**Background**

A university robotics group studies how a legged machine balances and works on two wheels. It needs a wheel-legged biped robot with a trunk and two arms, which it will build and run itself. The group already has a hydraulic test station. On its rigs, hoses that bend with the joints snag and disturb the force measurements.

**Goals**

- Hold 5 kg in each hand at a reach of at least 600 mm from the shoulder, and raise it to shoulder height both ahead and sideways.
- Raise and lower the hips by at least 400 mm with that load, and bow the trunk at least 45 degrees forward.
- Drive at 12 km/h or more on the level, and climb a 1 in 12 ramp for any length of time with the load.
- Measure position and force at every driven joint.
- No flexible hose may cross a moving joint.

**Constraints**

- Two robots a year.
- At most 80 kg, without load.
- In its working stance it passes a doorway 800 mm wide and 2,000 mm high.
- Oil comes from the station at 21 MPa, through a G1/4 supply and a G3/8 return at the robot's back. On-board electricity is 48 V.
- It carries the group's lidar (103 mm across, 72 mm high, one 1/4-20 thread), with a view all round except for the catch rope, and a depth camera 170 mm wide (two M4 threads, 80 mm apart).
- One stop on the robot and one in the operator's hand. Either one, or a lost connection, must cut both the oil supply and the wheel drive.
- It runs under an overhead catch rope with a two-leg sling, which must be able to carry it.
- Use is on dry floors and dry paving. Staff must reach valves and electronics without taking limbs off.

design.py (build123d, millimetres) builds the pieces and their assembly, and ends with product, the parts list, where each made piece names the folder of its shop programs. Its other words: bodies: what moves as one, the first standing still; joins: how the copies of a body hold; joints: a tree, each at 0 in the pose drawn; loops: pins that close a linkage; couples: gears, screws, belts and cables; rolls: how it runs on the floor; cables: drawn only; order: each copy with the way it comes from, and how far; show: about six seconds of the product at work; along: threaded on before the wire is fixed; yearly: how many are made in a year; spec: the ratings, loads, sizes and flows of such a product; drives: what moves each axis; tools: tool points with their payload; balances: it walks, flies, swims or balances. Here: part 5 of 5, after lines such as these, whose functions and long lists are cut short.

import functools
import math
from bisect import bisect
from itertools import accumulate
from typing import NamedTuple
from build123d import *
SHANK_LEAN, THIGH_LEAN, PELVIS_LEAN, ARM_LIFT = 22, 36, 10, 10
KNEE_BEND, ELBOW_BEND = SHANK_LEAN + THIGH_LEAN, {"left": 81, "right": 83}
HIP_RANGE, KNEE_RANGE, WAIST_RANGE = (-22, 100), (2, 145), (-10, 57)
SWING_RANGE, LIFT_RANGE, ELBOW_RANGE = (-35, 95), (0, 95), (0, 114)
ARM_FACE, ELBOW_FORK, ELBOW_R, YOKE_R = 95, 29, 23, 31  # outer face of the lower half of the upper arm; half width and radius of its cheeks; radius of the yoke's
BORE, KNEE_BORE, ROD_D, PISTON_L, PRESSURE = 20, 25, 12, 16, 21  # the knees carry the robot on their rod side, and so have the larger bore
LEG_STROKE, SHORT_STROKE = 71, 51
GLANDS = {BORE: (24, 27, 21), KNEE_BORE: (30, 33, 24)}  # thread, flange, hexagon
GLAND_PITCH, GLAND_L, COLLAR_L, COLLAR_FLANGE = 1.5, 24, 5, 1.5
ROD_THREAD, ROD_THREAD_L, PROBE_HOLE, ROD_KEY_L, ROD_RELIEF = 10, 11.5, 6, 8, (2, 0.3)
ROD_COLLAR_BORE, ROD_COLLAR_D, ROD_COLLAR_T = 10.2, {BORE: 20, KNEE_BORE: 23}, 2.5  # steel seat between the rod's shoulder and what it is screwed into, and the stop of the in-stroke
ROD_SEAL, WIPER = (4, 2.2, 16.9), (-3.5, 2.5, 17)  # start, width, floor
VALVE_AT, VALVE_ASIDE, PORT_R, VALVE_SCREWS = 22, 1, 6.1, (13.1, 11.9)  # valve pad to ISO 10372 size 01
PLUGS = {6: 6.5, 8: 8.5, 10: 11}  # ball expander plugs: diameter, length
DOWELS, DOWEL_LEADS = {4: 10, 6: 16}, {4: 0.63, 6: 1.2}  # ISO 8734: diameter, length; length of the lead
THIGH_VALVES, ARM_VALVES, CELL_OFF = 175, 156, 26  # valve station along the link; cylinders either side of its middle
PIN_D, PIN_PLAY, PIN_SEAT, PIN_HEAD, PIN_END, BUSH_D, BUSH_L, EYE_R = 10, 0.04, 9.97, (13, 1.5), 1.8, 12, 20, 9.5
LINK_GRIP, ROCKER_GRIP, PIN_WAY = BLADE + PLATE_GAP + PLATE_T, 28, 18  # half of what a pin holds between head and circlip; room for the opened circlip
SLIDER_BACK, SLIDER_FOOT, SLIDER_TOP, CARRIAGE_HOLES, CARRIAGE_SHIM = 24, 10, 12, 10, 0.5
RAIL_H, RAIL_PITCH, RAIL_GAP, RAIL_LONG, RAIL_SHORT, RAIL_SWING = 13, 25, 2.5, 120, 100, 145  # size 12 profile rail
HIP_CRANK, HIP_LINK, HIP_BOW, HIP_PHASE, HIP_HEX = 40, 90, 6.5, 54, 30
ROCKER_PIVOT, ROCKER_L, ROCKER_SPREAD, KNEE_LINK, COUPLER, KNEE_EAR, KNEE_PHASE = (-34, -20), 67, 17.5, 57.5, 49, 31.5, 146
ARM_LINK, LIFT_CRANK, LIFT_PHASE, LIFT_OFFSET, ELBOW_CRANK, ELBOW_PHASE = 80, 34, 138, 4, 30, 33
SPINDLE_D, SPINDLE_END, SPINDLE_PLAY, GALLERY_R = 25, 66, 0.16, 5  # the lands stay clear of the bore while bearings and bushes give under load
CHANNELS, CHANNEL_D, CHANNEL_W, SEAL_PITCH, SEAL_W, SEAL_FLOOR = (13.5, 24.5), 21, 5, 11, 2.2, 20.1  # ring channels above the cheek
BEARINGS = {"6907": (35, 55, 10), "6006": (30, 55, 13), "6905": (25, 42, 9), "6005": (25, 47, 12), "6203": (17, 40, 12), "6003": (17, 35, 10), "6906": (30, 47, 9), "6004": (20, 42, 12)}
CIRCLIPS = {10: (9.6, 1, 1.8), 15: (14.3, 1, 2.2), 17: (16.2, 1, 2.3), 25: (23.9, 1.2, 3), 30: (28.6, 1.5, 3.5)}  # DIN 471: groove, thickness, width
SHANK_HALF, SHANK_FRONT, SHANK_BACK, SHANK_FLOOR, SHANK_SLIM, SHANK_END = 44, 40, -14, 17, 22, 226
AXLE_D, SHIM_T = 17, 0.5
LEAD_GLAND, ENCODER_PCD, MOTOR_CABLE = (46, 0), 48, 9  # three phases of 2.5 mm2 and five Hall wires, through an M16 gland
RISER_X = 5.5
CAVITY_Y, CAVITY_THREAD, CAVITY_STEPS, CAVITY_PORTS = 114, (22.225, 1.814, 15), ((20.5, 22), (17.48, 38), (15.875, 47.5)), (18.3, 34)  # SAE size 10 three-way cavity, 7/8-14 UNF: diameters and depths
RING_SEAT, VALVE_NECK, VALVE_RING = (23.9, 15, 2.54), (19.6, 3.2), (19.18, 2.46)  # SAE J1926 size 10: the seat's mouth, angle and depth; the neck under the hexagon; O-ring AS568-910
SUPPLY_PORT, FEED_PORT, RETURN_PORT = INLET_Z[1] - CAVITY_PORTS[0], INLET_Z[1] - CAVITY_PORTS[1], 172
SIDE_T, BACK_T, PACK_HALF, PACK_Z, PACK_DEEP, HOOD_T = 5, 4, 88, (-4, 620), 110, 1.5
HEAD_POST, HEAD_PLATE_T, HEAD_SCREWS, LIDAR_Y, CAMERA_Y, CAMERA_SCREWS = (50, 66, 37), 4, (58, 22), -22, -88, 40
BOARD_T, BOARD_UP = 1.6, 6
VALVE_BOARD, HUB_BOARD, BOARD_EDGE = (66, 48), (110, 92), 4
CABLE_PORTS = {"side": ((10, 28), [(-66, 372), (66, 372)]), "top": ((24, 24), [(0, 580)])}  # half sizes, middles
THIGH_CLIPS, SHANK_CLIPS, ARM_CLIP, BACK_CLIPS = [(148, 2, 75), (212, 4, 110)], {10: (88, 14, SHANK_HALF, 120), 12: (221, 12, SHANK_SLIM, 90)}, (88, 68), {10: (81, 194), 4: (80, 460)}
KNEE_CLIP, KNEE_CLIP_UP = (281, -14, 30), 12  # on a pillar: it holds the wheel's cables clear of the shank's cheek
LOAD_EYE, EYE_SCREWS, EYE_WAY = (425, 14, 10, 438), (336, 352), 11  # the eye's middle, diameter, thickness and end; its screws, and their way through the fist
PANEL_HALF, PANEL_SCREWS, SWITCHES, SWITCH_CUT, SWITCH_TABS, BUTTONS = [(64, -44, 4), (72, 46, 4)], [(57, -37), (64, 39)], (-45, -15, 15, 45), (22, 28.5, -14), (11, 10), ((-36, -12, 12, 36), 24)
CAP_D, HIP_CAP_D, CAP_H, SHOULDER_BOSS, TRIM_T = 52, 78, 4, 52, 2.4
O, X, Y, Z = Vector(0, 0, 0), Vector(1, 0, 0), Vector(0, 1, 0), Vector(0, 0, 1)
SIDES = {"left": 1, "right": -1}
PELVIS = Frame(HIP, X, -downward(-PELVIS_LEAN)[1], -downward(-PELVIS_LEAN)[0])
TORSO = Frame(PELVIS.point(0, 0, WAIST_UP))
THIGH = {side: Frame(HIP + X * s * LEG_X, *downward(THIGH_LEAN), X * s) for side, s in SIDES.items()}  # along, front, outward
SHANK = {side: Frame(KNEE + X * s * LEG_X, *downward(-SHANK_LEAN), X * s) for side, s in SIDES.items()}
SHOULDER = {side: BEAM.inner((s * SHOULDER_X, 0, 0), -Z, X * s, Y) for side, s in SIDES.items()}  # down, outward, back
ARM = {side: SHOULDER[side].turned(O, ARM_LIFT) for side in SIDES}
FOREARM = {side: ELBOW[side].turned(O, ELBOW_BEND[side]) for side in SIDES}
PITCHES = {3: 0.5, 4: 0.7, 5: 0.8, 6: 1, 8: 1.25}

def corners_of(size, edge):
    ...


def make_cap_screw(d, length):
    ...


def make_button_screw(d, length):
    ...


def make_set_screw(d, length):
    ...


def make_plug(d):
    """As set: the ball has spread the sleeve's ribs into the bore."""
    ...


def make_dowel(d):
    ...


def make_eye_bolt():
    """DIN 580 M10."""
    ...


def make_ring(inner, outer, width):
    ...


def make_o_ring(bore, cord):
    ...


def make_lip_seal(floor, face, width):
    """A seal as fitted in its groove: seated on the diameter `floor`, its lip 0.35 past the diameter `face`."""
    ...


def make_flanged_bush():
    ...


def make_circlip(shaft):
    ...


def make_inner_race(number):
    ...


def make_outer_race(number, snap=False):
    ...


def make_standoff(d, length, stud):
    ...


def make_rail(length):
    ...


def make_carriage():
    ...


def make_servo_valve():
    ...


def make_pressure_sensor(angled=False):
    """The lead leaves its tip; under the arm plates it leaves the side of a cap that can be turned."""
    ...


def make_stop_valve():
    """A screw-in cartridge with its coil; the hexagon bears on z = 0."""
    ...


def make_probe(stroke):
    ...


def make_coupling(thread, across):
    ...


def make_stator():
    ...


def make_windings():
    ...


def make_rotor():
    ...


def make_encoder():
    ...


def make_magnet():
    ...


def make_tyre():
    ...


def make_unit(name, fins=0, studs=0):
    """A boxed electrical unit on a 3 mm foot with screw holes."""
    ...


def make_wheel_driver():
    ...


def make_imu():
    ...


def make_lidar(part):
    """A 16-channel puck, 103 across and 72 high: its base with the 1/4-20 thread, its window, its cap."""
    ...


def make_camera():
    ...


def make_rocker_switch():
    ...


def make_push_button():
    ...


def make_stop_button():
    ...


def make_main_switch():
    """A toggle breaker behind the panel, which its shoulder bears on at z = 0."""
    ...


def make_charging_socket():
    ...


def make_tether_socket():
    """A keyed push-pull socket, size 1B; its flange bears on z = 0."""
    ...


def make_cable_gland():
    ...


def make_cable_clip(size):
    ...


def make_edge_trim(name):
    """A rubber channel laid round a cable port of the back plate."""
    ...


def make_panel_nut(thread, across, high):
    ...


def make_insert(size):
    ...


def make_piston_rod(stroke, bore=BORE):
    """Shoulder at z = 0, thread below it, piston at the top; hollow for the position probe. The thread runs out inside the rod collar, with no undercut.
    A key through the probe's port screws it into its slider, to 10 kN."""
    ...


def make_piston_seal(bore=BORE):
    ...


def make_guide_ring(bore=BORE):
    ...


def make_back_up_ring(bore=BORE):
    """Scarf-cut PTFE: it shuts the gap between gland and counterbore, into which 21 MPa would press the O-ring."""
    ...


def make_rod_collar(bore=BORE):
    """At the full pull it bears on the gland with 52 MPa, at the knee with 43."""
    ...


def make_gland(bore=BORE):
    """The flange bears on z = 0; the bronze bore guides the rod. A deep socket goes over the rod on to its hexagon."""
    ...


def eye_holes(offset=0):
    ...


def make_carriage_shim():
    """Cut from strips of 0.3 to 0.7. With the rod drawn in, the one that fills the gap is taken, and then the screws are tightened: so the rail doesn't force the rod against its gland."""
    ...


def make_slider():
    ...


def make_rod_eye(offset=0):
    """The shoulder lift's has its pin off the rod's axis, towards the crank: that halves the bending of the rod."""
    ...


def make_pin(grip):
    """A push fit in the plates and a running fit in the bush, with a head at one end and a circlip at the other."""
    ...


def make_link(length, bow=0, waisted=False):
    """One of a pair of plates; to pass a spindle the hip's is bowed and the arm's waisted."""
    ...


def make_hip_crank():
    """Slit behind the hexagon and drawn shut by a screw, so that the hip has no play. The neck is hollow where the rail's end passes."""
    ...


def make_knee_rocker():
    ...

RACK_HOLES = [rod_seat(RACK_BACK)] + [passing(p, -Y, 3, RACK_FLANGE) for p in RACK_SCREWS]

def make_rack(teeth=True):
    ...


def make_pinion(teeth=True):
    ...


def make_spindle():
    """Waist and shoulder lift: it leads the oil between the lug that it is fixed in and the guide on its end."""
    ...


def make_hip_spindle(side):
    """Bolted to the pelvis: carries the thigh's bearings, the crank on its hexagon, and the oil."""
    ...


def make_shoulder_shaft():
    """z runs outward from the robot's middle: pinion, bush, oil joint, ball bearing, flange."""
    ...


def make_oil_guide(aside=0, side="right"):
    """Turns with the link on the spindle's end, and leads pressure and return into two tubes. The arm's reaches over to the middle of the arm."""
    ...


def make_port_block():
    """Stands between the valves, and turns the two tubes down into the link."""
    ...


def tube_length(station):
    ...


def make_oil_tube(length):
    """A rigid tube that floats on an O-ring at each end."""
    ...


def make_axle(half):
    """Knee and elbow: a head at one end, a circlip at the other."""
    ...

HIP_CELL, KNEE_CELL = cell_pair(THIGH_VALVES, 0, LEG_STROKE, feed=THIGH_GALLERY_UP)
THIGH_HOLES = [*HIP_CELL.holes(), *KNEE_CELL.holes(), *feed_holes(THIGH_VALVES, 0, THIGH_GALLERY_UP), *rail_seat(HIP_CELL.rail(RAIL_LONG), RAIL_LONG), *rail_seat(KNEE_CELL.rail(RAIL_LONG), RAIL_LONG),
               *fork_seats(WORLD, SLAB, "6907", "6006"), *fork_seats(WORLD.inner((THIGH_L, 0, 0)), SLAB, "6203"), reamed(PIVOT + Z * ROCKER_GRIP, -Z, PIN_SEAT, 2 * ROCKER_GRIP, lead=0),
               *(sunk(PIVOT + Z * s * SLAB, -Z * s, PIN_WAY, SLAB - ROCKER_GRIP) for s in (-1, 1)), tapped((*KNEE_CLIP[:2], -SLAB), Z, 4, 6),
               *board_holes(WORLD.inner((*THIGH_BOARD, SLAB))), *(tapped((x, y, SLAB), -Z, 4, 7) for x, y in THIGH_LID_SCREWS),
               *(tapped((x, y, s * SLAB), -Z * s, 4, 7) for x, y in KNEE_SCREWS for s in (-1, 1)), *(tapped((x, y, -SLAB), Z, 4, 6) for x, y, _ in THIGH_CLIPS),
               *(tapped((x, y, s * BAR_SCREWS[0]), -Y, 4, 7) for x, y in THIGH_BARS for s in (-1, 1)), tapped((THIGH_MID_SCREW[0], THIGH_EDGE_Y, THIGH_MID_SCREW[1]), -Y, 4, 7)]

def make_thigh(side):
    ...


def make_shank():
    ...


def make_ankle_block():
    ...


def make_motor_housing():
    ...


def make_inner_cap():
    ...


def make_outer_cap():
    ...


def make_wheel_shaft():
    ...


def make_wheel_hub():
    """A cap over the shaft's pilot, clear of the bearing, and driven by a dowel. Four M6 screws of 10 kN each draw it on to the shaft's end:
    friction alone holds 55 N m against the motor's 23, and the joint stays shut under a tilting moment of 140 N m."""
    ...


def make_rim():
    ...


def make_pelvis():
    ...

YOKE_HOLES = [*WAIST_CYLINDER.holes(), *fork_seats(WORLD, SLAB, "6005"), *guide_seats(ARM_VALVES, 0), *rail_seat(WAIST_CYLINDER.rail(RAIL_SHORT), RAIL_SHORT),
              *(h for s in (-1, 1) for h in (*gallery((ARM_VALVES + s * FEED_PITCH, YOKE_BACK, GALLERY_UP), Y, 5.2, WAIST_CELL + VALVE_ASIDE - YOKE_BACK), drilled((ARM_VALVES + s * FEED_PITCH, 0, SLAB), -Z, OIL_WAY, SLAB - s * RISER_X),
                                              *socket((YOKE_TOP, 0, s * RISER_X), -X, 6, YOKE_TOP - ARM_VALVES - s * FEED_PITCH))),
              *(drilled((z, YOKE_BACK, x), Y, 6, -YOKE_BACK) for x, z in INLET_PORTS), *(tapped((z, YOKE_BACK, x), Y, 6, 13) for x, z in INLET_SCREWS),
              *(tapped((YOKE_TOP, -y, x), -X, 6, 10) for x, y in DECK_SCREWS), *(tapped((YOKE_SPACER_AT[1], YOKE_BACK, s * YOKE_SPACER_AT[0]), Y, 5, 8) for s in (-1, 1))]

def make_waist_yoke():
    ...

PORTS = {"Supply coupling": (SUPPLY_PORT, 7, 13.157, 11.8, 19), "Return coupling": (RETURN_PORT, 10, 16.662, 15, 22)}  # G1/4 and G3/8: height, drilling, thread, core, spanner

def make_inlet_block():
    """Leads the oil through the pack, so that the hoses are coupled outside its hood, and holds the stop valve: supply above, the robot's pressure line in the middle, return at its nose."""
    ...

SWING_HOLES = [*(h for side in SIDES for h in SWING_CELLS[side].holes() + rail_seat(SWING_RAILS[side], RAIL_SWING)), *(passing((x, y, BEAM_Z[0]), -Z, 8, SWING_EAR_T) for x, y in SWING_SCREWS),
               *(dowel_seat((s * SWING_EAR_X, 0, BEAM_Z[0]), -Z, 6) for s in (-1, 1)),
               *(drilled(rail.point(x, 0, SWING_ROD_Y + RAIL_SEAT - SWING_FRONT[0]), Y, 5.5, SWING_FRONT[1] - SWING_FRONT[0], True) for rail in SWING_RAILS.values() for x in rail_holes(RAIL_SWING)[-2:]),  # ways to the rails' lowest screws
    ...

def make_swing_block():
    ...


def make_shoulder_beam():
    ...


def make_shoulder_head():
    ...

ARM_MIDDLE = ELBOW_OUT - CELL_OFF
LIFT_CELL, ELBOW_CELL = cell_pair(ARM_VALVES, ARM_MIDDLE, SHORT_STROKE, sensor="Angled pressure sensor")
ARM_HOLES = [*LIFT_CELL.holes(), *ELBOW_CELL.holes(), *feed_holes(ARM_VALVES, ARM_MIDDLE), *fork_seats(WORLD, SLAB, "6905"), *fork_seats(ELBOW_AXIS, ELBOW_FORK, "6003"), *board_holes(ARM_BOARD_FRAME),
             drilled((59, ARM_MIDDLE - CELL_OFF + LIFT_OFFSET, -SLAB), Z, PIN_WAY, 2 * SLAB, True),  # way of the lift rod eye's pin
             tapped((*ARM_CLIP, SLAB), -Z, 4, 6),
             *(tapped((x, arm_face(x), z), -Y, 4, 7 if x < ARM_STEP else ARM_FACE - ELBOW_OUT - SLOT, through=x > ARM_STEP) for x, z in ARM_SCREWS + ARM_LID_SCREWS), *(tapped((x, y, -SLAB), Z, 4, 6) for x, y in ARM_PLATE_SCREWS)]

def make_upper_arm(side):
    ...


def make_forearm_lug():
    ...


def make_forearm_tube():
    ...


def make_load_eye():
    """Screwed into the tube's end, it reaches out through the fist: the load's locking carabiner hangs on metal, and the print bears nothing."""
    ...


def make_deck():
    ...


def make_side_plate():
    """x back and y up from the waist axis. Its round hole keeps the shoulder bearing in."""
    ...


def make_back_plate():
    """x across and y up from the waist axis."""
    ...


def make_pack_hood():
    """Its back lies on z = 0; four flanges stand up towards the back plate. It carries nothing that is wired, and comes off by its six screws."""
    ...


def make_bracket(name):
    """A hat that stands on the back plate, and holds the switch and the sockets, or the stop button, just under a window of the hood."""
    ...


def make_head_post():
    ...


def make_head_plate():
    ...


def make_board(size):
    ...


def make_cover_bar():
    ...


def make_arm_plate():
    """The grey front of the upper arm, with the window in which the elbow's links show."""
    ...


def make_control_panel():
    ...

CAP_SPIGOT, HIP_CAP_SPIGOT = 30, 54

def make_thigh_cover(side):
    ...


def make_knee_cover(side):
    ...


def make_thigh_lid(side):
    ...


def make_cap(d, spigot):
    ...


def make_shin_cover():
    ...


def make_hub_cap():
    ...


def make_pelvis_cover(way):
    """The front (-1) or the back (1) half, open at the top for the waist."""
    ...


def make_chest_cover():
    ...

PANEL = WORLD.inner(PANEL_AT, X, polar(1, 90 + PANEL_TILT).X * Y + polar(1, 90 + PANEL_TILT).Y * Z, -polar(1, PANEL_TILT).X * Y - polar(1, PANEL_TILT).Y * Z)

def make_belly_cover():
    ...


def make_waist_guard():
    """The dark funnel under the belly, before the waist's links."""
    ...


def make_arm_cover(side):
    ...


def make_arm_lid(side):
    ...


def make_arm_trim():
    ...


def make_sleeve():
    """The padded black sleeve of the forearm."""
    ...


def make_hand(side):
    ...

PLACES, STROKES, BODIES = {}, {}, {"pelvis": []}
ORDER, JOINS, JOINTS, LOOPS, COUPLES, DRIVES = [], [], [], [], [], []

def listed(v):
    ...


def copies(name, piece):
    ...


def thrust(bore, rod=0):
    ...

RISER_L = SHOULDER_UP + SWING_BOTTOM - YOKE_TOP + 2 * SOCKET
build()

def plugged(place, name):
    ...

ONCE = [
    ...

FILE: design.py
    *((2, -Z, PANEL.z, ("torso", (0, -100, 185), PANEL.point(x + SWITCH_TABS[0] / 2, SWITCH_CUT[2] + s * SWITCH_TABS[1] / 2, -24))) for x in SWITCHES for s in (-1, 1)),  # the panel's switches, to and fro
    *((2, -Z, PANEL.z, ("torso", (-8, -100, 185), PANEL.point(x, BUTTONS[1], -18))) for x in BUTTONS[0]),  # the panel's buttons
]
BOTH_SIDES = [
    (6, Y, -X, ("torso", (20, 75.6, 372), (24, 101, 373), (41, 112, 377), (66, 104, 384), (72, 73, 384), (68, 56, 376), (70, 23, 319), (66, 25, 246), (66, 40, 219), (66, 44, 194), (70, 37, 165), (82, 0, 128), (83, -9, 97), (71, 15, 72), (46, 37, 56), (30, 40, 35)), ("pelvis", (28, 22, 59), (52, 0, 44), (72, -1, 42), (93, 4, 39), (105, 19, 23)), ("thigh", (-6, -32, -42), (26, -31, -42), (55, 5, -43), (82, 20, -43), (145, -9, -38), (180, -15, -38), (216, -6, -38), (247, -2, -45), (268, -21.5, -50), (279, -51, -48), (302, -109, -54)), ("shank", (70, -67, -54), (79, -14, -49), (95, 1, -50), (117, 19, -54), (123, 33, -47), (118, 45, -37), (99, 52, -17), (76, 49, -8))),  # wheel: power
    (4, Y, -Z, ("torso", (8.5, 70.1, 348), (16, 89, 346), (38, 98, 354), (56, 71, 372), (68, 53, 364), (80, 24, 310), (75, 25, 246), (72, 40, 219), (71, 44, 194), (76, 37, 165), (88, 0, 128), (88, -9, 96), (76, 15, 68), (52, 35, 51), (36, 40, 30)), ("pelvis", (28, 17.5, 56), (55, -10, 42), (82, -3, 41), (109, 19, 30)), ("thigh", (-4, -28, -40), (30, -36, -40), (58, -1, -42), (82, 15, -42), (112, -2, -40), (144, -13, -38), (166, -25, -41), (172, -48, -33), (173, -55, -10), (190, -52, 26), (207, -49, 50), (218, -12, 63), plugged("thigh", "in"))),  # thigh board: bus
    (4, Z, -X, ("thigh", plugged("thigh", "out"), (238, -3, 60), (204, -39, 50), (192, -53, 12), (183, -50, -31), (192, -23, -40), (217, -11, -38), (254, -2, -50), (271.8, -19.3, -50), (287, -47, -50), (306, -99, -58)), ("shank", (68, -67, -63), (69, -12, -60), (93, 5, -50), (117, 21, -48), (125, 32, -42), (121, 46, -33), (104, 50, -11), (76, 49, 4))),  # wheel driver: bus and stop
    (MOTOR_CABLE, X, Z, ("shank", (76, 47, -17), (108, 44, -25), (133, 39, -31), (159, 28, -42), (183, 9, -39), (197, 2, -34), (214, -0.5, -29), (228, -0.5, -30), (241, 0, -37.5), (248, 0, -50), (250, 0, -66), (257, 0, -78.5), (269.5, 0, -85.5), (283.5, 0, -85.5), (296, 0, -78.5), (303, 0, -66), (304, 0, -52), (304, 0, -40), (304, 0, -16.5))),  # motor: phases and Hall sensors
    (3, X, X, ("shank", (76, 49, 14), (106, 45, -3), (129, 41, -23), (156, 25, -29), (200, -6.5, -29), (221, -6.5, -29.2), (238, -6, -33), (300, -16, -41), (334, -6, -43))),  # wheel encoder
    (4, Y, -Y, ("torso", (8, 70.1, 396), (31, 99, 399), (67, 52, 392), (69, 40, 413), (70, 47, 454), (70, 47, 466), (63, 38, 515), (60, 14, 560), (83, -4, 572), (112, 0, 564)), ("shoulder", (-8, -36, 54)), ("upper arm", (30, -20, 46), (56, 6, 39), (74, 42, 36), (78, 68, 35), (78, 86, 36), (94, 109, 32), (110, 111, 27), plugged("arm", "in"))),  # arm board: bus
    (2, X, -Z, ("thigh", (192, -27, 55), (206, -23, 56), plugged("thigh", "A valve"))),  # hip valve
    (2, -Z, -Z, ("thigh", (175, -21, -30), (216, -47, -32), (213, -52, 31), (217, -49, 61), plugged("thigh", "A rod end"))),  # hip rod-end pressure
    (2, -Z, -Z, ("thigh", (265.2, -32.9, -30), (238, -48, -35), (241, -48, 34), (236, -44, 55), plugged("thigh", "A cap end"))),  # hip cap-end pressure
    (2, X, -Z, ("thigh", (294, -26, 0), (277, -60, 44), plugged("thigh", "A position"))),  # hip position
    (2, X, -Z, ("thigh", (192, 27, 55), (238, -4, 57), plugged("thigh", "B valve"))),  # knee valve
    (2, -Z, -Z, ("thigh", (175, 21.1, -32.5), (186, 0, -48), (222, -47, -32), (221, -48, 34), (229, -40, 57), plugged("thigh", "B rod end"))),  # knee rod-end pressure
    (2, -Z, -Z, ("thigh", (84.8, 33, -32.5), (97, 29, -43), (186, 0, -48), (229, -47, -32), (226, -48, 32), (227, -33, 55), plugged("thigh", "B cap end"))),  # knee cap-end pressure
    (2, -X, -Z, ("thigh", (56, 26, 0), (46, 32, -5), (50, 40, -21), (63, 35, -36), (150, 16, -38), (186, 0, -48), (235, -47, -31), (231, -52, 31), (232, -46, 59), plugged("thigh", "B position"))),  # knee position
    (2, X, -Y, ("upper arm", (173, 15, 55), (177, 88, 47), plugged("arm", "A valve"))),  # lift valve
    (2, -X, -Y, ("upper arm", (151, 21, -25), (140, 34, -25), (144, 55, -24), (142, 83, -25), (149, 97, -17), (138, 111, -14), plugged("arm", "A rod end"))),  # lift rod-end pressure
    (2, -X, -Y, ("upper arm", (221.2, 9.1, -25), (166, 26, -26), (148, 32, -27), (149, 64, -27), (147, 78, -30), (143, 95, -17), (132, 109, -14), plugged("arm", "A cap end"))),  # lift cap-end pressure
    (2, X, -Y, ("upper arm", (255, 16, 0), (255, 37, 35), (201, 67, 38), (151, 98, 24), plugged("arm", "A position"))),  # lift position
    (2, X, -Y, ("upper arm", (173, 69, 55), (158, 111, 19), (128, 110, 17), plugged("arm", "B valve"))),  # elbow valve
    (2, -X, -Y, ("upper arm", (151, 63.1, -25), (140, 71, -30), (145, 87, -27), (144, 97, -15), (112, 108, -16), plugged("arm", "B rod end"))),  # elbow rod-end pressure
    (2, X, -Y, ("upper arm", (90.8, 75, -25), (139, 79, -28), (148, 88, -22), (133, 100, -9), (107, 109, -11), plugged("arm", "B cap end"))),  # elbow cap-end pressure
    (2, -X, -Y, ("upper arm", (57, 68, 0), (57, 80, 39), (73, 91, 37), (93, 109, -2), plugged("arm", "B position"))),  # elbow position
]

def cable(side, d, leaves, arrives, *stretches):
    s = SIDES[side]
    links = {"torso": TORSO.inner(O, X * s), "pelvis": PELVIS.inner(O, X * s), "thigh": THIGH[side], "shank": SHANK[side], "shoulder": SHOULDER[side], "upper arm": ARM[side]}
    bodies, points = zip(*((link if link in BODIES else f"{side} {link}", links[link].point(p)) for link, *run in stretches for p in run))
    chords = [(b - a).normalized() for a, b in zip(points, points[1:])]
    ways = [links[stretches[0][0]].way(leaves), *((a + b).normalized() for a, b in zip(chords, chords[1:])), links[stretches[-1][0]].way(arrives)]
    return {"d": d, "finish": "black rubber", "through": [[body, listed(p), listed(way)] for body, p, way in zip(bodies, points, ways)]}


CABLES = [cable("left", *row) for row in ONCE] + [cable(side, *row) for side in SIDES for row in BOTH_SIDES]


if __name__ == "__main__":
    assembly = Compound(children=[
        *copies("Pelvis", make_pelvis()),  # Pelvis
        *copies("Plug 6", make_plug(6)),  # Plug 6
        *copies("Plug 8", make_plug(8)),  # Plug 8
        *copies("Dowel 6", make_dowel(6)),  # Dowel 6
        *copies("Link bush", make_ring(PIN_D, BUSH_D, BUSH_L)),  # Link bush
        *copies("Inertial unit", make_imu()),  # Inertial unit
        *copies("Cap screw M3x6", make_cap_screw(3, 6)),  # Cap screw M3x6
        *copies("Hip spindle left", make_hip_spindle("left")),  # Hip spindle left
        *copies("Rotary seal", make_lip_seal(SEAL_FLOOR, SPINDLE_D, SEAL_W - 0.2)),  # Rotary seal
        *copies("O-ring 6x1.5", make_o_ring(6, 1.5)),  # O-ring 6x1.5
        *copies("Cap screw M8x25", make_cap_screw(8, 25)),  # Cap screw M8x25
        *copies("Thigh left", make_thigh("left")),  # Thigh left
        *copies("Dowel 4", make_dowel(4)),  # Dowel 4
        *copies("Pressure sensor", make_pressure_sensor()),  # Pressure sensor
        *copies("Rail 120", make_rail(RAIL_LONG)),  # Rail 120
        *copies("Cap screw M3x8", make_cap_screw(3, 8)),  # Cap screw M3x8
        *copies("Piston rod 71", make_piston_rod(LEG_STROKE)),  # Piston rod 71
        *copies("Guide ring", make_guide_ring()),  # Guide ring
        *copies("Piston seal", make_piston_seal()),  # Piston seal
        *copies("Gland", make_gland()),  # Gland
        *copies("Rod seal", make_lip_seal(ROD_SEAL[2], ROD_D, ROD_SEAL[1] - 0.2)),  # Rod seal
        *copies("Wiper", make_lip_seal(WIPER[2], ROD_D, WIPER[1] - 0.2)),  # Wiper
        *copies("Back-up ring", make_back_up_ring()),  # Back-up ring
        *copies("O-ring 19x1.5", make_o_ring(19, 1.5)),  # O-ring 19x1.5
        *copies("Rod collar", make_rod_collar()),  # Rod collar
        *copies("Knee piston rod", make_piston_rod(LEG_STROKE, KNEE_BORE)),  # Knee piston rod
        *copies("Knee guide ring", make_guide_ring(KNEE_BORE)),  # Knee guide ring
        *copies("Knee piston seal", make_piston_seal(KNEE_BORE)),  # Knee piston seal
        *copies("Knee gland", make_gland(KNEE_BORE)),  # Knee gland
        *copies("Knee back-up ring", make_back_up_ring(KNEE_BORE)),  # Knee back-up ring
        *copies("O-ring 24x1.5", make_o_ring(24, 1.5)),  # O-ring 24x1.5
        *copies("Knee rod collar", make_rod_collar(KNEE_BORE)),  # Knee rod collar
        *copies("Servo valve", make_servo_valve()),  # Servo valve
        *copies("Cap screw M4x12", make_cap_screw(4, 12)),  # Cap screw M4x12
        *copies("Carriage", make_carriage()),  # Carriage
        *copies("Slider", make_slider()),  # Slider
        *copies("Carriage shim", make_carriage_shim()),  # Carriage shim
        *copies("Cap screw M3x25", make_cap_screw(3, 25)),  # Cap screw M3x25
        *copies("Position probe 71", make_probe(LEG_STROKE)),  # Position probe 71
        *copies("Bearing 6907 NR outer ring", make_outer_race("6907", True)),  # Bearing 6907 NR outer ring
        *copies("Bearing 6907 NR inner ring", make_inner_race("6907")),  # Bearing 6907 NR inner ring
        *copies("Bearing 6203 NR outer ring", make_outer_race("6203", True)),  # Bearing 6203 NR outer ring
        *copies("Bearing 6203 NR inner ring", make_inner_race("6203")),  # Bearing 6203 NR inner ring
        *copies("Bearing 6006 NR outer ring", make_outer_race("6006", True)),  # Bearing 6006 NR outer ring
        *copies("Bearing 6006 NR inner ring", make_inner_race("6006")),  # Bearing 6006 NR inner ring
        *copies("Standoff M3x6", make_standoff(3, BOARD_UP, 6)),  # Standoff M3x6
        *copies("Valve board", make_board(VALVE_BOARD)),  # Valve board
        *copies("Shank", make_shank()),  # Shank
        *copies("Ankle block", make_ankle_block()),  # Ankle block
        *copies("Motor housing", make_motor_housing()),  # Motor housing
        *copies("Motor stator", make_stator()),  # Motor stator
        *copies("Motor winding", make_windings()),  # Motor winding
        *copies("Outer motor cap", make_outer_cap()),  # Outer motor cap
        *copies("Bearing 6006 outer ring", make_outer_race("6006")),  # Bearing 6006 outer ring
        *copies("Bearing 6006 inner ring", make_inner_race("6006")),  # Bearing 6006 inner ring
        *copies("Wheel shaft", make_wheel_shaft()),  # Wheel shaft
        *copies("Motor rotor", make_rotor()),  # Motor rotor
        *copies("Encoder magnet", make_magnet()),  # Encoder magnet
        *copies("Inner motor cap", make_inner_cap()),  # Inner motor cap
        *copies("Bearing 6004 outer ring", make_outer_race("6004")),  # Bearing 6004 outer ring
        *copies("Bearing 6004 inner ring", make_inner_race("6004")),  # Bearing 6004 inner ring
        *copies("Cable gland", make_cable_gland()),  # Cable gland
        *copies("Wheel encoder", make_encoder()),  # Wheel encoder
        *copies("Cap screw M6x45", make_cap_screw(6, 45)),  # Cap screw M6x45
        *copies("Wheel hub", make_wheel_hub()),  # Wheel hub
        *copies("Rim", make_rim()),  # Rim
        *copies("Tyre", make_tyre()),  # Tyre
        *copies("Cap screw M5x12", make_cap_screw(5, 12)),  # Cap screw M5x12
        *copies("Hub cap", make_hub_cap()),  # Hub cap
        *copies("Button screw M4x8", make_button_screw(4, 8)),  # Button screw M4x8
        *copies("Wheel driver", make_wheel_driver()),  # Wheel driver
        *copies("Cable clip 10", make_cable_clip(10)),  # Cable clip 10
        *copies("Cable clip 12", make_cable_clip(12)),  # Cable clip 12
        *copies("Knee shim", make_ring(AXLE_D, 24, SHIM_T)),  # Knee shim
        *copies("Knee axle", make_axle(SHANK_HALF)),  # Knee axle
        *copies("Circlip 17", make_circlip(17)),  # Circlip 17
        *copies("Knee rocker", make_knee_rocker()),  # Knee rocker
        *copies("Knee link", make_link(KNEE_LINK)),  # Knee link
        *copies("Link pin", make_pin(LINK_GRIP)),  # Link pin
        *copies("Circlip 10", make_circlip(10)),  # Circlip 10
        *copies("Coupler link", make_link(COUPLER)),  # Coupler link
        *copies("Rocker pin", make_pin(ROCKER_GRIP)),  # Rocker pin
        *copies("Hip crank", make_hip_crank()),  # Hip crank
        *copies("Hip link", make_link(HIP_LINK, HIP_BOW)),  # Hip link
        *copies("Spacer M4x12", make_standoff(4, KNEE_CLIP_UP, 6)),  # Spacer M4x12
        *copies("Cover bar", make_cover_bar()),  # Cover bar
        *copies("Button screw M4x12", make_button_screw(4, 12)),  # Button screw M4x12
        *copies("Circlip 30", make_circlip(30)),  # Circlip 30
        *copies("Oil guide", make_oil_guide()),  # Oil guide
        *copies("Oil tube 115", make_oil_tube(tube_length(THIGH_VALVES))),  # Oil tube 115
        *copies("O-ring 6x1", make_o_ring(6.2, 1)),  # O-ring 6x1
        *copies("Port block", make_port_block()),  # Port block
        *copies("O-ring 5x1.5", make_o_ring(5, 1.5)),  # O-ring 5x1.5
        *copies("Cap screw M4x14", make_cap_screw(4, 14)),  # Cap screw M4x14
        *copies("Hip spindle right", make_hip_spindle("right")),  # Hip spindle right
        *copies("Thigh right", make_thigh("right")),  # Thigh right
        *copies("Waist yoke", make_waist_yoke()),  # Waist yoke
        *copies("Rail 100", make_rail(RAIL_SHORT)),  # Rail 100
        *copies("Piston rod 51", make_piston_rod(SHORT_STROKE)),  # Piston rod 51
        *copies("Position probe 51", make_probe(SHORT_STROKE)),  # Position probe 51
        *copies("Bearing 6005 NR outer ring", make_outer_race("6005", True)),  # Bearing 6005 NR outer ring
        *copies("Bearing 6005 NR inner ring", make_inner_race("6005")),  # Bearing 6005 NR inner ring
        *copies("Bearing 6905 NR outer ring", make_outer_race("6905", True)),  # Bearing 6905 NR outer ring
        *copies("Bearing 6905 NR inner ring", make_inner_race("6905")),  # Bearing 6905 NR inner ring
        *copies("Inlet block", make_inlet_block()),  # Inlet block
        *copies("O-ring 7x1.5", make_o_ring(7, 1.5)),  # O-ring 7x1.5
        *copies("Stop valve", make_stop_valve()),  # Stop valve
        *copies("Stop valve O-ring", make_o_ring(*VALVE_RING)),  # Stop valve O-ring
        *copies("Supply coupling", make_coupling(*PORTS["Supply coupling"][2::2])),  # Supply coupling
        *copies("Return coupling", make_coupling(*PORTS["Return coupling"][2::2])),  # Return coupling
        *copies("Oil spindle", make_spindle()),  # Oil spindle
        *copies("O-ring 21x2", make_o_ring(21.4, 2)),  # O-ring 21x2
        *copies("Circlip 25", make_circlip(25)),  # Circlip 25
        *copies("Set screw M4x8", make_set_screw(4, 8)),  # Set screw M4x8
        *copies("Arm link", make_link(ARM_LINK, waisted=True)),  # Arm link
        *copies("Oil tube 96", make_oil_tube(tube_length(ARM_VALVES))),  # Oil tube 96
        *copies("Deck", make_deck()),  # Deck
        *copies("Cap screw M6x20", make_cap_screw(6, 20)),  # Cap screw M6x20
        *copies("Oil tube 138", make_oil_tube(RISER_L)),  # Oil tube 138
        *copies("Swing block", make_swing_block()),  # Swing block
        *copies("Rail 145", make_rail(RAIL_SWING)),  # Rail 145
        *copies("Rack", make_rack()),  # Rack
        *copies("Cap screw M3x10", make_cap_screw(3, 10)),  # Cap screw M3x10
        *copies("Shoulder beam", make_shoulder_beam()),  # Shoulder beam
        *copies("Plug 10", make_plug(10)),  # Plug 10
        *copies("Eye bolt", make_eye_bolt()),  # Eye bolt
        *copies("Cap screw M8x35", make_cap_screw(8, 35)),  # Cap screw M8x35
        *copies("Bearing 6906 outer ring", make_outer_race("6906")),  # Bearing 6906 outer ring
        *copies("Bearing 6906 inner ring", make_inner_race("6906")),  # Bearing 6906 inner ring
        *copies("Shoulder bush", make_flanged_bush()),  # Shoulder bush
        *copies("Cap screw M6x25", make_cap_screw(6, 25)),  # Cap screw M6x25
        *copies("Side plate", make_side_plate()),  # Side plate
        *copies("Button screw M5x12", make_button_screw(5, 12)),  # Button screw M5x12
        *copies("Pinion", make_pinion()),  # Pinion
        *copies("Pelvis cover front", make_pelvis_cover(-1)),  # Pelvis cover front
        *copies("Button screw M4x10", make_button_screw(4, 10)),  # Button screw M4x10
        *copies("Pelvis cover back", make_pelvis_cover(1)),  # Pelvis cover back
        *copies("Belly cover", make_belly_cover()),  # Belly cover
        *copies("Waist guard", make_waist_guard()),  # Waist guard
        *copies("Insert M4", make_insert(4)),  # Insert M4
        *copies("Insert M3", make_insert(3)),  # Insert M3
        *copies("Control panel", make_control_panel()),  # Control panel
        *copies("Red rocker switch", make_rocker_switch()),  # Red rocker switch
        *copies("Green rocker switch", make_rocker_switch()),  # Green rocker switch
        *copies("Push button", make_push_button()),  # Push button
        *copies("Button nut", make_panel_nut(12, 14, 2.5)),  # Button nut
        *copies("Button screw M3x8", make_button_screw(3, 8)),  # Button screw M3x8
        *copies("Chest cover", make_chest_cover()),  # Chest cover
        *copies("Shoulder shaft", make_shoulder_shaft()),  # Shoulder shaft
        *copies("Shoulder head", make_shoulder_head()),  # Shoulder head
        *copies("Cap screw M5x14", make_cap_screw(5, 14)),  # Cap screw M5x14
        *copies("Circlip 15", make_circlip(15)),  # Circlip 15
        *copies("Upper arm left", make_upper_arm("left")),  # Upper arm left
        *copies("Angled pressure sensor", make_pressure_sensor(True)),  # Angled pressure sensor
        *copies("Lift rod eye", make_rod_eye(LIFT_OFFSET)),  # Lift rod eye
        *copies("Rod eye", make_rod_eye()),  # Rod eye
        *copies("Bearing 6003 NR outer ring", make_outer_race("6003", True)),  # Bearing 6003 NR outer ring
        *copies("Bearing 6003 NR inner ring", make_inner_race("6003")),  # Bearing 6003 NR inner ring
        *copies("Cable clip 4", make_cable_clip(4)),  # Cable clip 4
        *copies("Forearm lug", make_forearm_lug()),  # Forearm lug
        *copies("Forearm tube", make_forearm_tube()),  # Forearm tube
        *copies("Elbow axle", make_axle(ELBOW_FORK)),  # Elbow axle
        *copies("Set screw M5x6", make_set_screw(5, 6)),  # Set screw M5x6
        *copies("Set screw M4x6", make_set_screw(4, 6)),  # Set screw M4x6
        *copies("Arm oil guide left", make_oil_guide(ARM_MIDDLE, "left")),  # Arm oil guide left
        *copies("Upper arm right", make_upper_arm("right")),  # Upper arm right
        *copies("Arm oil guide right", make_oil_guide(ARM_MIDDLE, "right")),  # Arm oil guide right
        *copies("Spacer M5x35", make_standoff(5, 35, 8)),  # Spacer M5x35
        *copies("Spacer M5x22", make_standoff(5, 22, 8)),  # Spacer M5x22
        *copies("Back plate", make_back_plate()),  # Back plate
        *copies("Edge trim side", make_edge_trim("side")),  # Edge trim side
        *copies("Edge trim top", make_edge_trim("top")),  # Edge trim top
        *copies("Button screw M4x6", make_button_screw(4, 6)),  # Button screw M4x6
        *copies("Battery", make_unit("Battery", studs=2)),  # Battery
        *copies("Cap screw M4x8", make_cap_screw(4, 8)),  # Cap screw M4x8
        *copies("Contactor", make_unit("Contactor", studs=2)),  # Contactor
        *copies("Fuse holder", make_unit("Fuse holder", studs=2)),  # Fuse holder
        *copies("Converter", make_unit("Converter", fins=9)),  # Converter
        *copies("Computer", make_unit("Computer", fins=11)),  # Computer
        *copies("Hub board", make_board(HUB_BOARD)),  # Hub board
        *copies("Pillar M4x110", make_standoff(4, PACK_DEEP, 6)),  # Pillar M4x110
        *copies("Pack hood", make_pack_hood()),  # Pack hood
        *copies("Stop button", make_stop_button()),  # Stop button
        *copies("Stop button nut", make_panel_nut(22, 27, 6)),  # Stop button nut
        *copies("Main switch", make_main_switch()),  # Main switch
        *copies("Charging socket", make_charging_socket()),  # Charging socket
        *copies("Switch bracket", make_bracket("Switch bracket")),  # Switch bracket
        *copies("Stop bracket", make_bracket("Stop bracket")),  # Stop bracket
        *copies("Data socket", make_tether_socket()),  # Data socket
        *copies("Remote stop socket", make_tether_socket()),  # Remote stop socket
        *copies("Socket nut", make_panel_nut(12, 14, 2.5)),  # Socket nut
        *copies("Head post", make_head_post()),  # Head post
        *copies("Head plate", make_head_plate()),  # Head plate
        *copies("Lidar base", make_lidar("base")),  # Lidar base
        *copies("Lidar window", make_lidar("window")),  # Lidar window
        *copies("Lidar cap", make_lidar("cap")),  # Lidar cap
        *copies("Lidar screw", make_cap_screw(6.35, 9.5)),  # Lidar screw
        *copies("Depth camera", make_camera()),  # Depth camera
        *copies("Cap screw M5x50", make_cap_screw(5, 50)),  # Cap screw M5x50
        *copies("Thigh cover left", make_thigh_cover("left")),  # Thigh cover left
        *copies("Knee cover left", make_knee_cover("left")),  # Knee cover left
        *copies("Thigh lid left", make_thigh_lid("left")),  # Thigh lid left
        *copies("Hip cap", make_cap(HIP_CAP_D, HIP_CAP_SPIGOT)),  # Hip cap
        *copies("Joint cap", make_cap(CAP_D, CAP_SPIGOT)),  # Joint cap
        *copies("Shin cover", make_shin_cover()),  # Shin cover
        *copies("Arm plate", make_arm_plate()),  # Arm plate
        *copies("Arm cover left", make_arm_cover("left")),  # Arm cover left
        *copies("Arm lid left", make_arm_lid("left")),  # Arm lid left
        *copies("Arm trim", make_arm_trim()),  # Arm trim
        *copies("Forearm sleeve", make_sleeve()),  # Forearm sleeve
        *copies("Hand left", make_hand("left")),  # Hand left
        *copies("Load eye", make_load_eye()),  # Load eye
        *copies("Thigh cover right", make_thigh_cover("right")),  # Thigh cover right
        *copies("Knee cover right", make_knee_cover("right")),  # Knee cover right
        *copies("Thigh lid right", make_thigh_lid("right")),  # Thigh lid right
        *copies("Arm cover right", make_arm_cover("right")),  # Arm cover right
        *copies("Arm lid right", make_arm_lid("right")),  # Arm lid right
        *copies("Hand right", make_hand("right")),  # Hand right
    ])


# ================================================================ the product
def planned(holes):
    """The threads that take a gland or a rod."""
    return [thread(False, *h.thread[:2], h.at, h.at + h.along * h.thread[2]) for h in holes if h.thread and h.thread[0] >= ROD_THREAD and not h.fitting]


def thread(male, d, pitch, start, end):
    return {"male": male, "d": d, "pitch": pitch, "from": listed(start), "to": listed(end)}


def stud(d, pitch, length):
    return [thread(True, d, pitch, O, Z * -length)]


def made(names, material, finish, **more):
    return {name: {"folder": name.lower().replace(" ", "_"), "material": material, "finish": finish, **more} for name in names.split(", ")}


def paired(names, *words, **more):
    return made(", ".join(f"{name} {side}" for name in names.split(", ") for side in SIDES), *words, **more)


def bought(name, material, finish=None, grams=None, **more):
    return {"bought": name, "material": material, "finish": finish or material, **({"grams": grams} if grams else {}), **more}


def standoff(d, length, end):
    return bought(f"brass hexagon spacer M{d} x {length} with {end} mm stud", "brass C360", "brass",
                  threads=stud(d, PITCHES[d], end) + [thread(False, d, PITCHES[d], Z * length, Z * max(length - 2.5 * d, 0.8))])


# The 42CrMo4 is bought quenched and tempered, 30 HRC. Bores in which seals run are honed and hard anodised, and have play for the coat; its polishing is in no program
ALLOY, SOFT_ALLOY, SHEET, STEEL, PRINTED = "aluminium 7075-T6", "aluminium 6061-T6", "aluminium 5052-H32", "alloy steel 42CrMo4", "ASA"
DARK, BRIGHT, WHITE, BLACK = "#2b2d30 anodised aluminium", "aluminium", "white paint", "black plastic"
STANDARDS = {"Cap screw": "ISO4762", "Button screw": "ISO7380", "Set screw": "ISO4026", "O-ring": "ORING"}
HUB_MOTOR, LIDAR = "frameless brushless torque motor kit 115 x 50, 48 V 15.7 A, 8.2 N m, 23 N m peak", "16-channel lidar 103 x 72, 24 V 8 W, Ethernet"
PIECES = {
    **paired("Thigh", ALLOY, DARK, threads=planned(THIGH_HOLES)), **paired("Upper arm", ALLOY, DARK, threads=planned(ARM_HOLES)),
    **made("Waist yoke", ALLOY, DARK, threads=planned(YOKE_HOLES[:1])), **made("Swing block", ALLOY, DARK, threads=planned(SWING_HOLES)),
    **made("Pelvis, Shoulder beam, Shoulder head, Shank, Forearm lug, Inlet block", ALLOY, DARK), **made("Ankle block", ALLOY, "#b8962e anodised aluminium"),
    **made("Slider, Rod eye, Lift rod eye", ALLOY, BRIGHT, threads=planned(eye_holes())), **made("Knee rocker, Oil guide, Port block, Wheel hub, Load eye", ALLOY, BRIGHT), **paired("Arm oil guide", ALLOY, BRIGHT),
    **made("Motor housing, Inner motor cap, Outer motor cap, Rim, Head post", SOFT_ALLOY, BRIGHT), **made("Deck, Forearm tube", SOFT_ALLOY, DARK),
    **made("Side plate, Back plate, Control panel, Cover bar", SHEET, DARK), **made("Head plate", SHEET, "#e4e5e7 anodised aluminium"), **made("Pack hood, Switch bracket, Stop bracket", SHEET, "#1c1d20 paint"), **made("Arm plate", SHEET, "#77797c anodised aluminium"),
    **made("Piston rod 71, Piston rod 51, Knee piston rod", STEEL, "chrome", threads=[thread(True, ROD_THREAD, 1, Z * -ROD_COLLAR_T, Z * -ROD_THREAD_L)]),
    **{name: made(name, "phosphor bronze", "bronze", threads=[thread(True, GLANDS[bore][0], GLAND_PITCH, Z * 2.5, Z * 9)])[name] for name, bore in (("Gland", BORE), ("Knee gland", KNEE_BORE))},
    **made("Rack", STEEL, "steel", threads=planned(RACK_HOLES)), **paired("Hip spindle", STEEL, "steel"),
    **made("Pinion, Hip crank, Oil spindle, Shoulder shaft, Knee axle, Elbow axle, Wheel shaft, Hip link, Knee link, Coupler link, Arm link, Link pin, Rocker pin, Rod collar, Knee rod collar", STEEL, "steel"),
    **made("Carriage shim", "stainless steel 304", "stainless steel"),
    **made(", ".join(name for name in PLACES if name.startswith("Oil tube")), "stainless steel 304", "stainless steel"),
    **made("Chest cover, Belly cover, Pelvis cover front, Pelvis cover back, Shin cover", PRINTED, WHITE), **paired("Thigh cover, Knee cover, Arm cover, Hand", PRINTED, WHITE),
    **paired("Thigh lid, Arm lid", PRINTED, "#2fa04a paint"), **made("Arm trim", PRINTED, "#2fa04a paint"), **made("Hip cap, Joint cap", PRINTED, "#2b9fd6 paint"),
    **made("Hub cap", PRINTED, "#b4b6ba paint"), **made("Forearm sleeve, Waist guard", PRINTED, BLACK), **made("Valve board, Hub board", "FR4", "green plastic"),
    **{name: {"bought": f"{STANDARDS[kind]} {size}"} for name in PLACES for kind, _, size in [name.rpartition(" ")] if kind in STANDARDS},
    **{name: bought(f"sealed deep-groove ball bearing {' '.join(name.split()[1:-2])}, " + " x ".join(map(str, BEARINGS[name.split()[1]])), "bearing steel 100Cr6", "steel") for name in PLACES if name.startswith("Bearing")},
    **{f"Plug {d}": bought(f"ball expander sealing plug {d} x {length}, 350 bar", "stainless steel 303", "stainless steel") for d, length in PLUGS.items()},
    **{f"Dowel {d}": bought(f"hardened dowel pin {d} m6 x {length}, steel, ISO 8734", "bearing steel 100Cr6", "steel") for d, length in DOWELS.items()},
    **{f"Circlip {d}": bought(f"shaft circlip DIN 471 {d} x {t}, groove {floor} x {t + 0.1:.1f}", "spring steel", "blackened steel", flexible=True) for d, (floor, t, _) in CIRCLIPS.items()},
    **{f"Rail {length}": bought(f"profile rail MGN12, {length} long", "stainless steel 420", "steel") for length in (RAIL_LONG, RAIL_SHORT, RAIL_SWING)},
    "Carriage": bought("profile rail carriage MGN12H, interchangeable, 3.72 kN", "stainless steel 420", "steel", 54, threads=[thread(False, 3, 0.5, p + Z * RAIL_H, p + Z * (RAIL_H - 4)) for p in corners_of((2 * CARRIAGE_HOLES,) * 2, 0)]),
    **{f"Position probe {stroke}": bought(f"in-cylinder inductive position sensor, {stroke} stroke, M8 x 1, 350 bar, 5 V", "stainless steel 304", "stainless steel", threads=stud(8, 1, 6.5)) for stroke in (LEG_STROKE, SHORT_STROKE)},
    **{name: bought(f"flat-face hydraulic coupling nipple {size}, 350 bar", STEEL, "zinc steel", threads=stud(PORTS[name][2], 1.337, 11)) for name, size in zip(PORTS, ("G1/4", "G3/8"))},
    "Servo valve": bought("miniature servo valve ISO 10372 size 01, 7 L/min, 280 bar, 10 mA, with port seals", SOFT_ALLOY, "black paint", 95),
    "Stop valve": bought("3/2 solenoid cartridge valve, size 10, normally closed, spring return, 23 L/min, 210 bar, coil 24 V 20 W, with seals", "free-cutting steel 11SMnPb30", "black paint", 450,
                         threads=[thread(True, *CAVITY_THREAD[:2], Z * -VALVE_NECK[1], Z * (3 - CAVITY_THREAD[2]))]),
    "Stop valve O-ring": bought("O-ring 19.18 x 2.46, AS568-910, NBR 90", "rubber NBR", "black rubber"),
    "Eye bolt": bought("lifting eye bolt DIN 580 M10, 230 kg", "steel C45", "zinc steel", threads=stud(10, 1.5, 17)),
    "Angled pressure sensor": bought("miniature pressure sensor M6 x 0.75, 350 bar, 5 V, side outlet", "stainless steel 304", "stainless steel", threads=stud(6, 0.75, 5)),
    "Pressure sensor": bought("miniature pressure sensor M6 x 0.75, 350 bar, 5 V", "stainless steel 304", "stainless steel", threads=stud(6, 0.75, 5)),
    "Piston seal": bought("slipper piston seal 20 x 15.1 x 2.2, PTFE on NBR, 400 bar", "rubber NBR", "#6b4a2b plastic"),
    "Guide ring": bought("split guide ring 20 x 17 x 4, bronze-filled PTFE", "PTFE", "#6b4a2b plastic", flexible=True),
    "Knee piston seal": bought("slipper piston seal 25 x 20.1 x 2.2, PTFE on NBR, 400 bar", "rubber NBR", "#6b4a2b plastic"),
    "Knee guide ring": bought("split guide ring 25 x 22 x 4, bronze-filled PTFE", "PTFE", "#6b4a2b plastic", flexible=True),
    "Back-up ring": bought("back-up ring 19.1 x 21.5 x 1, PTFE, scarf-cut", "PTFE", "white plastic", flexible=True),
    "Knee back-up ring": bought("back-up ring 24.1 x 26.5 x 1, PTFE, scarf-cut", "PTFE", "white plastic", flexible=True),
    # The oil tubes float with up to 0.08 of gap and the spindles sit with up to 0.05, with no back-up ring: their O-rings are of the hard compound, which bears about 0.15 at 21 MPa.
    **{f"O-ring {bore}x{cord}": bought(f"O-ring {bore} x {cord}, NBR 90 Shore A", "rubber NBR", "black rubber") for bore, cord in ((6, 1), (21, 2))},
    "Rod seal": bought("stepped rod seal 12 x 16.9 x 2.2, PTFE on NBR, 400 bar", "rubber NBR", "#6b4a2b plastic"),
    "Wiper": bought("rod wiper 12 x 17 x 2.5, NBR", "rubber NBR", "black rubber"),
    "Rotary seal": bought("rotary slipper seal 25 x 20.1 x 2.2, PTFE on NBR, 300 bar", "rubber NBR", "#6b4a2b plastic"),
    "Link bush": bought("wrapped composite bush 10 x 12 x 20", "steel DC01", "bronze"),
    "Shoulder bush": bought("flanged composite bush 20 x 23 x 20, flange 30", "steel DC01", "bronze"),
    "Knee shim": bought("shim ring 17 x 24 x 0.5, steel, DIN 988", "steel DC01", "steel"),
    "Standoff M3x6": standoff(3, BOARD_UP, 6), "Spacer M4x12": standoff(4, KNEE_CLIP_UP, 6), "Spacer M5x35": standoff(5, 35, 8), "Spacer M5x22": standoff(5, 22, 8), "Pillar M4x110": standoff(4, PACK_DEEP, 6),
    "Insert M3": {"bought": "INSERT M3x6"}, "Insert M4": {"bought": "INSERT M4x6"},
    "Encoder magnet": bought("diametrically magnetised disc magnet 6 x 3, N35SH, nickel-plated", "magnet NdFeB", "nickel"),
    "Motor stator": bought(HUB_MOTOR, "electrical steel M270-35A", "steel", 1097), "Motor winding": bought(HUB_MOTOR, "copper", grams=185), "Motor rotor": bought(HUB_MOTOR, "steel C45", "steel", 683),
    "Wheel encoder": bought("on-axis magnetic encoder module, absolute 14 bit, 5 V", "ABS", BLACK, 15),
    "Wheel driver": bought("brushless servo driver 48 V, 20 A, 50 A peak, CAN, safe torque off", SOFT_ALLOY, "#6f7350 paint", 160),
    "Tyre": bought("solid rubber tyre 280 x 44", "rubber NR", "black rubber", 1050),
    "Inertial unit": bought("inertial measurement unit, 24 V 1 W, CAN", SOFT_ALLOY, "orange paint", 60),
    "Battery": bought("lithium battery pack 48 V 10 Ah, 100 A peak, with protection board and thermistor", "ABS V0", BLACK, 3000),
    "Contactor": bought("DC contactor 48 V 100 A, coil 24 V", "PA6-GF30", BLACK, 190), "Fuse holder": bought("bolt-down fuse holder with 60 A 58 V fuse", "PA6-GF30", BLACK, 50),
    "Converter": bought("DC converter 48 V to 24 V, 10 A", SOFT_ALLOY, BRIGHT, 320), "Computer": bought("fanless control computer 24 V 35 W, CAN, two Ethernet ports, 24 V inputs and outputs", SOFT_ALLOY, "black paint", 950),
    "Lidar base": bought(LIDAR, SOFT_ALLOY, BRIGHT, 300, threads=[thread(False, 6.35, 1.27, O, Z * 8)]), "Lidar window": bought(LIDAR, "PC", BLACK, 400), "Lidar cap": bought(LIDAR, SOFT_ALLOY, BRIGHT, 130),
    "Lidar screw": bought("socket cap screw 1/4-20 x 3/8", STEEL, "blackened steel", threads=stud(6.35, 1.27, 9.5)),

    "Depth camera": bought("stereo depth camera 170 x 37 x 34, USB, 5 V 2 W", "ABS", BLACK, 170, threads=[thread(False, 4, 0.7, X * s * CAMERA_SCREWS, (s * CAMERA_SCREWS, 0, -8)) for s in (-1, 1)]),
    **{f"{colour} rocker switch": bought(f"lit rocker switch 31 x 25, cut-out 28.5 x 22, 2-pole, 16 A, {colour.lower()}", "PA6", f"{colour.lower()} plastic", 14) for colour in ("Red", "Green")},
    "Push button": bought("push button 12 mm, 24 V 2 A, with nut", "stainless steel 304", "stainless steel", 9, threads=stud(12, 0.75, 16)),
    "Main switch": bought("toggle circuit breaker and switch, 1-pole, 80 V DC 10 A, neck M12 x 0.75", "PA6", BLACK, 40, threads=[thread(True, 12, 0.75, Z * 9, O)]),
    "Charging socket": bought("round panel socket 12 mm, 2 female contacts, 125 V 5 A", "zinc", "nickel", 9, threads=stud(12, 0.75, 8)),
    "Data socket": bought("push-pull panel socket size 1B, M12 x 1, 8 contacts, shielded, for Ethernet", "brass C360", "chrome", 10, threads=stud(12, 1, 9)),
    "Remote stop socket": bought("push-pull panel socket size 1B, M12 x 1, 6 contacts, 7 A, keyed apart from the data socket", "brass C360", "chrome", 10, threads=stud(12, 1, 9)),
    "Socket nut": bought("panel nut M12 x 1", "brass C360", "nickel", threads=[thread(False, 12, 1, O, Z * 2.5)]),
    **{f"Cable clip {size}": bought(f"nylon P-clip {size} mm, 10 wide, M4, black", "PA6", BLACK, flexible=True) for size in BACK_CLIPS | SHANK_CLIPS},
    **{f"Edge trim {name}": bought("rubber edge trim for 4 mm sheet, cut to length", "rubber EPDM", "black rubber") for name in CABLE_PORTS},
    "Cable gland": {"bought": "GLAND M16"},
    "Button nut": bought("panel nut M12 x 0.75", "brass C360", "nickel", threads=[thread(False, 12, 0.75, O, Z * 2.5)]),
    "Stop button": bought("one-piece emergency stop button 22 mm, red mushroom head, 2 NC, 6 A", "PA6", "red plastic", 55, threads=stud(22, 1, 14)),
    "Stop button nut": bought("panel nut M22 x 1", "PA6", BLACK, threads=[thread(False, 22, 1, O, Z * 6)]),
}


def posture(**angles):
    """The strokes that bring both sides' axes to these angles."""
    return {f"{name} stroke": stroke(angle) for axis_name, angle in angles.items() for name, stroke in STROKES.items() if name.endswith(axis_name)}


product = {
    "name": "Hose-less hydraulic wheel-legged humanoid robot",
    "yearly": 2,
    "pieces": PIECES,
    "bodies": BODIES,
    "joins": JOINS,
    "joints": JOINTS,
    "loops": LOOPS,
    "couples": COUPLES,
    "drives": DRIVES,
    "tools": [{"on": f"Load eye-{k}", "at": listed(FOREARM[side].point(LOAD_EYE[0], 0, 0)), "payload_kg": 5} for k, side in enumerate(SIDES, 1)],
    "balances": True,
    "rolls": {"along": [0, -1, 0], "wheels": [[f"{side} wheel", f"Tyre-{k}"] for k, side in enumerate(SIDES, 1)]},
    # 48 V: battery, 100 A peak -> 60 A fuse -> contactor -> hub board, a 20 A fuse a side -> "wheel: power" -> wheel driver, 50 A peak -> 2.5 mm2 a phase -> hub motor, 15.7 A, 44 A peak.
    #       Each wheel's Hall sensors and encoder go to its driver, and take 5 V from it.
    #       The charging socket, 54.6 V 4 A, goes to the battery's protection board.
    # 24 V: behind the fuse, main switch with 10 A breaker -> converter, 10 A -> hub board, 5 A -> the panel's four switches, on contacts of 10 A:
    #       computer: computer, 1.5 A, inertial unit, 0.05 A, and bus, 0.6 A, with CAN -> six valve boards, and on from each thigh's to the wheel driver;
    #                 the panel's buttons are the computer's inputs, the camera takes 5 V from its USB, and commands come by Ethernet through the data socket;
    #       lidar: 0.35 A, with Ethernet to the computer;
    #       wheels, behind both stop relays: contactor coil, 0.25 A, and the wheel drivers' safe torque off, by the fifth core of the legs' bus;
    #       valves, behind both stop relays: stop valve, 0.85 A.
    # Each valve board drives two servo valves, 10 mA either way, and reads two pressures and the stroke of each cylinder, on 5 V, 25 mA:
    #       thigh: hip, knee; upper arm: lift, elbow; left of the deck: waist, left swing; right of the deck: right swing.
    # The two stop relays on the hub board, 30 mA each, hold themselves through the stop button, the remote stop and the watchdog of the computer's pulses.
    # Any of these, a pulled tether or a loss of the 24 V drops them, and they stay off until the remote stop's reset button is pushed anew.
    # With them drop the contactor and the stop valve, whose spring shuts off the supply and opens the robot's pressure line to return.
    # No cylinder is driven then, wherever its spool rests, and the joints sink slowly through the spools' leakage.
    # Stopped, the robot no longer balances, so it is run under a catch rope on the two eye bolts, by which it is also hoisted. There are no brakes and no fans.
    # The operator's computer and the hand-held remote stop, 2 NC and reset, are outside; their leads run along the oil hoses and end at the pack's two sockets.
    # Oil, 21 MPa, comes from a power unit outside, with its own filter, relief valve and stop, through the two couplings behind the pack.
    # Stop valve, couplings, pressure sensors and probes seal on their own rings, and the plugs by being spread; glands, rod ends, set screws and all screws in links are put in with thread locker.
    "cables": CABLES,
    "order": ORDER,
    "show": [{"move": {"roll": 500}, "seconds": 1.2},
             {"move": posture(waist=25, hip=66, knee=110, swing=45, elbow=30), "seconds": 1.4},
             {"move": posture(waist=0, hip=28, knee=44, swing=60, elbow=85), "seconds": 1.4},
             {"move": posture(swing=0, lift=75, elbow=20), "seconds": 1},
             {"move": {"roll": 0, **posture(hip=THIGH_LEAN, knee=KNEE_BEND, lift=ARM_LIFT, elbow=82)}, "seconds": 1.2}],
    "spec": {"grams": 65000, "size": [None, None, 1550], "volts": 48, "mates": [["Inlet block-1", "G1/4"], ["Inlet block-1", "G3/8"]],
             "loads": [{"in": f"{name}-1", "bar": 210} for name in ("Thigh left", "Thigh right", "Upper arm left", "Upper arm right", "Waist yoke", "Swing block", "Inlet block")],
             # pressure, from behind the stop valve to the servo valves of a leg and an arm
             "flows": [{"of": "oil", "bar": 210, "in": listed(TORSO.point(RISER_X, 80, FEED_PORT)), "out": listed(link.inner(*cell.valve).point(PORT_R, 0, -3)), "bore": 3}
                       for link, cell in ((THIGH["left"], HIP_CELL), (ARM["right"], ELBOW_CELL))],
             # what the deepest squat with full hands asks of a knee, and a full load at arm's length of shoulder and elbow
             "work": [{"drive": f"right {name} stroke", "by": "fluid", "out": f"right {name}", "travel": span[1] - span[0], "newtons": 1000 * torque, "rated": thrust(bore, ROD_D)}
                      for name, span, torque, bore in (("knee", KNEE_RANGE, 92, KNEE_BORE), ("shoulder swing", SWING_RANGE, 52, BORE), ("elbow", ELBOW_RANGE, 26, BORE))]},
}
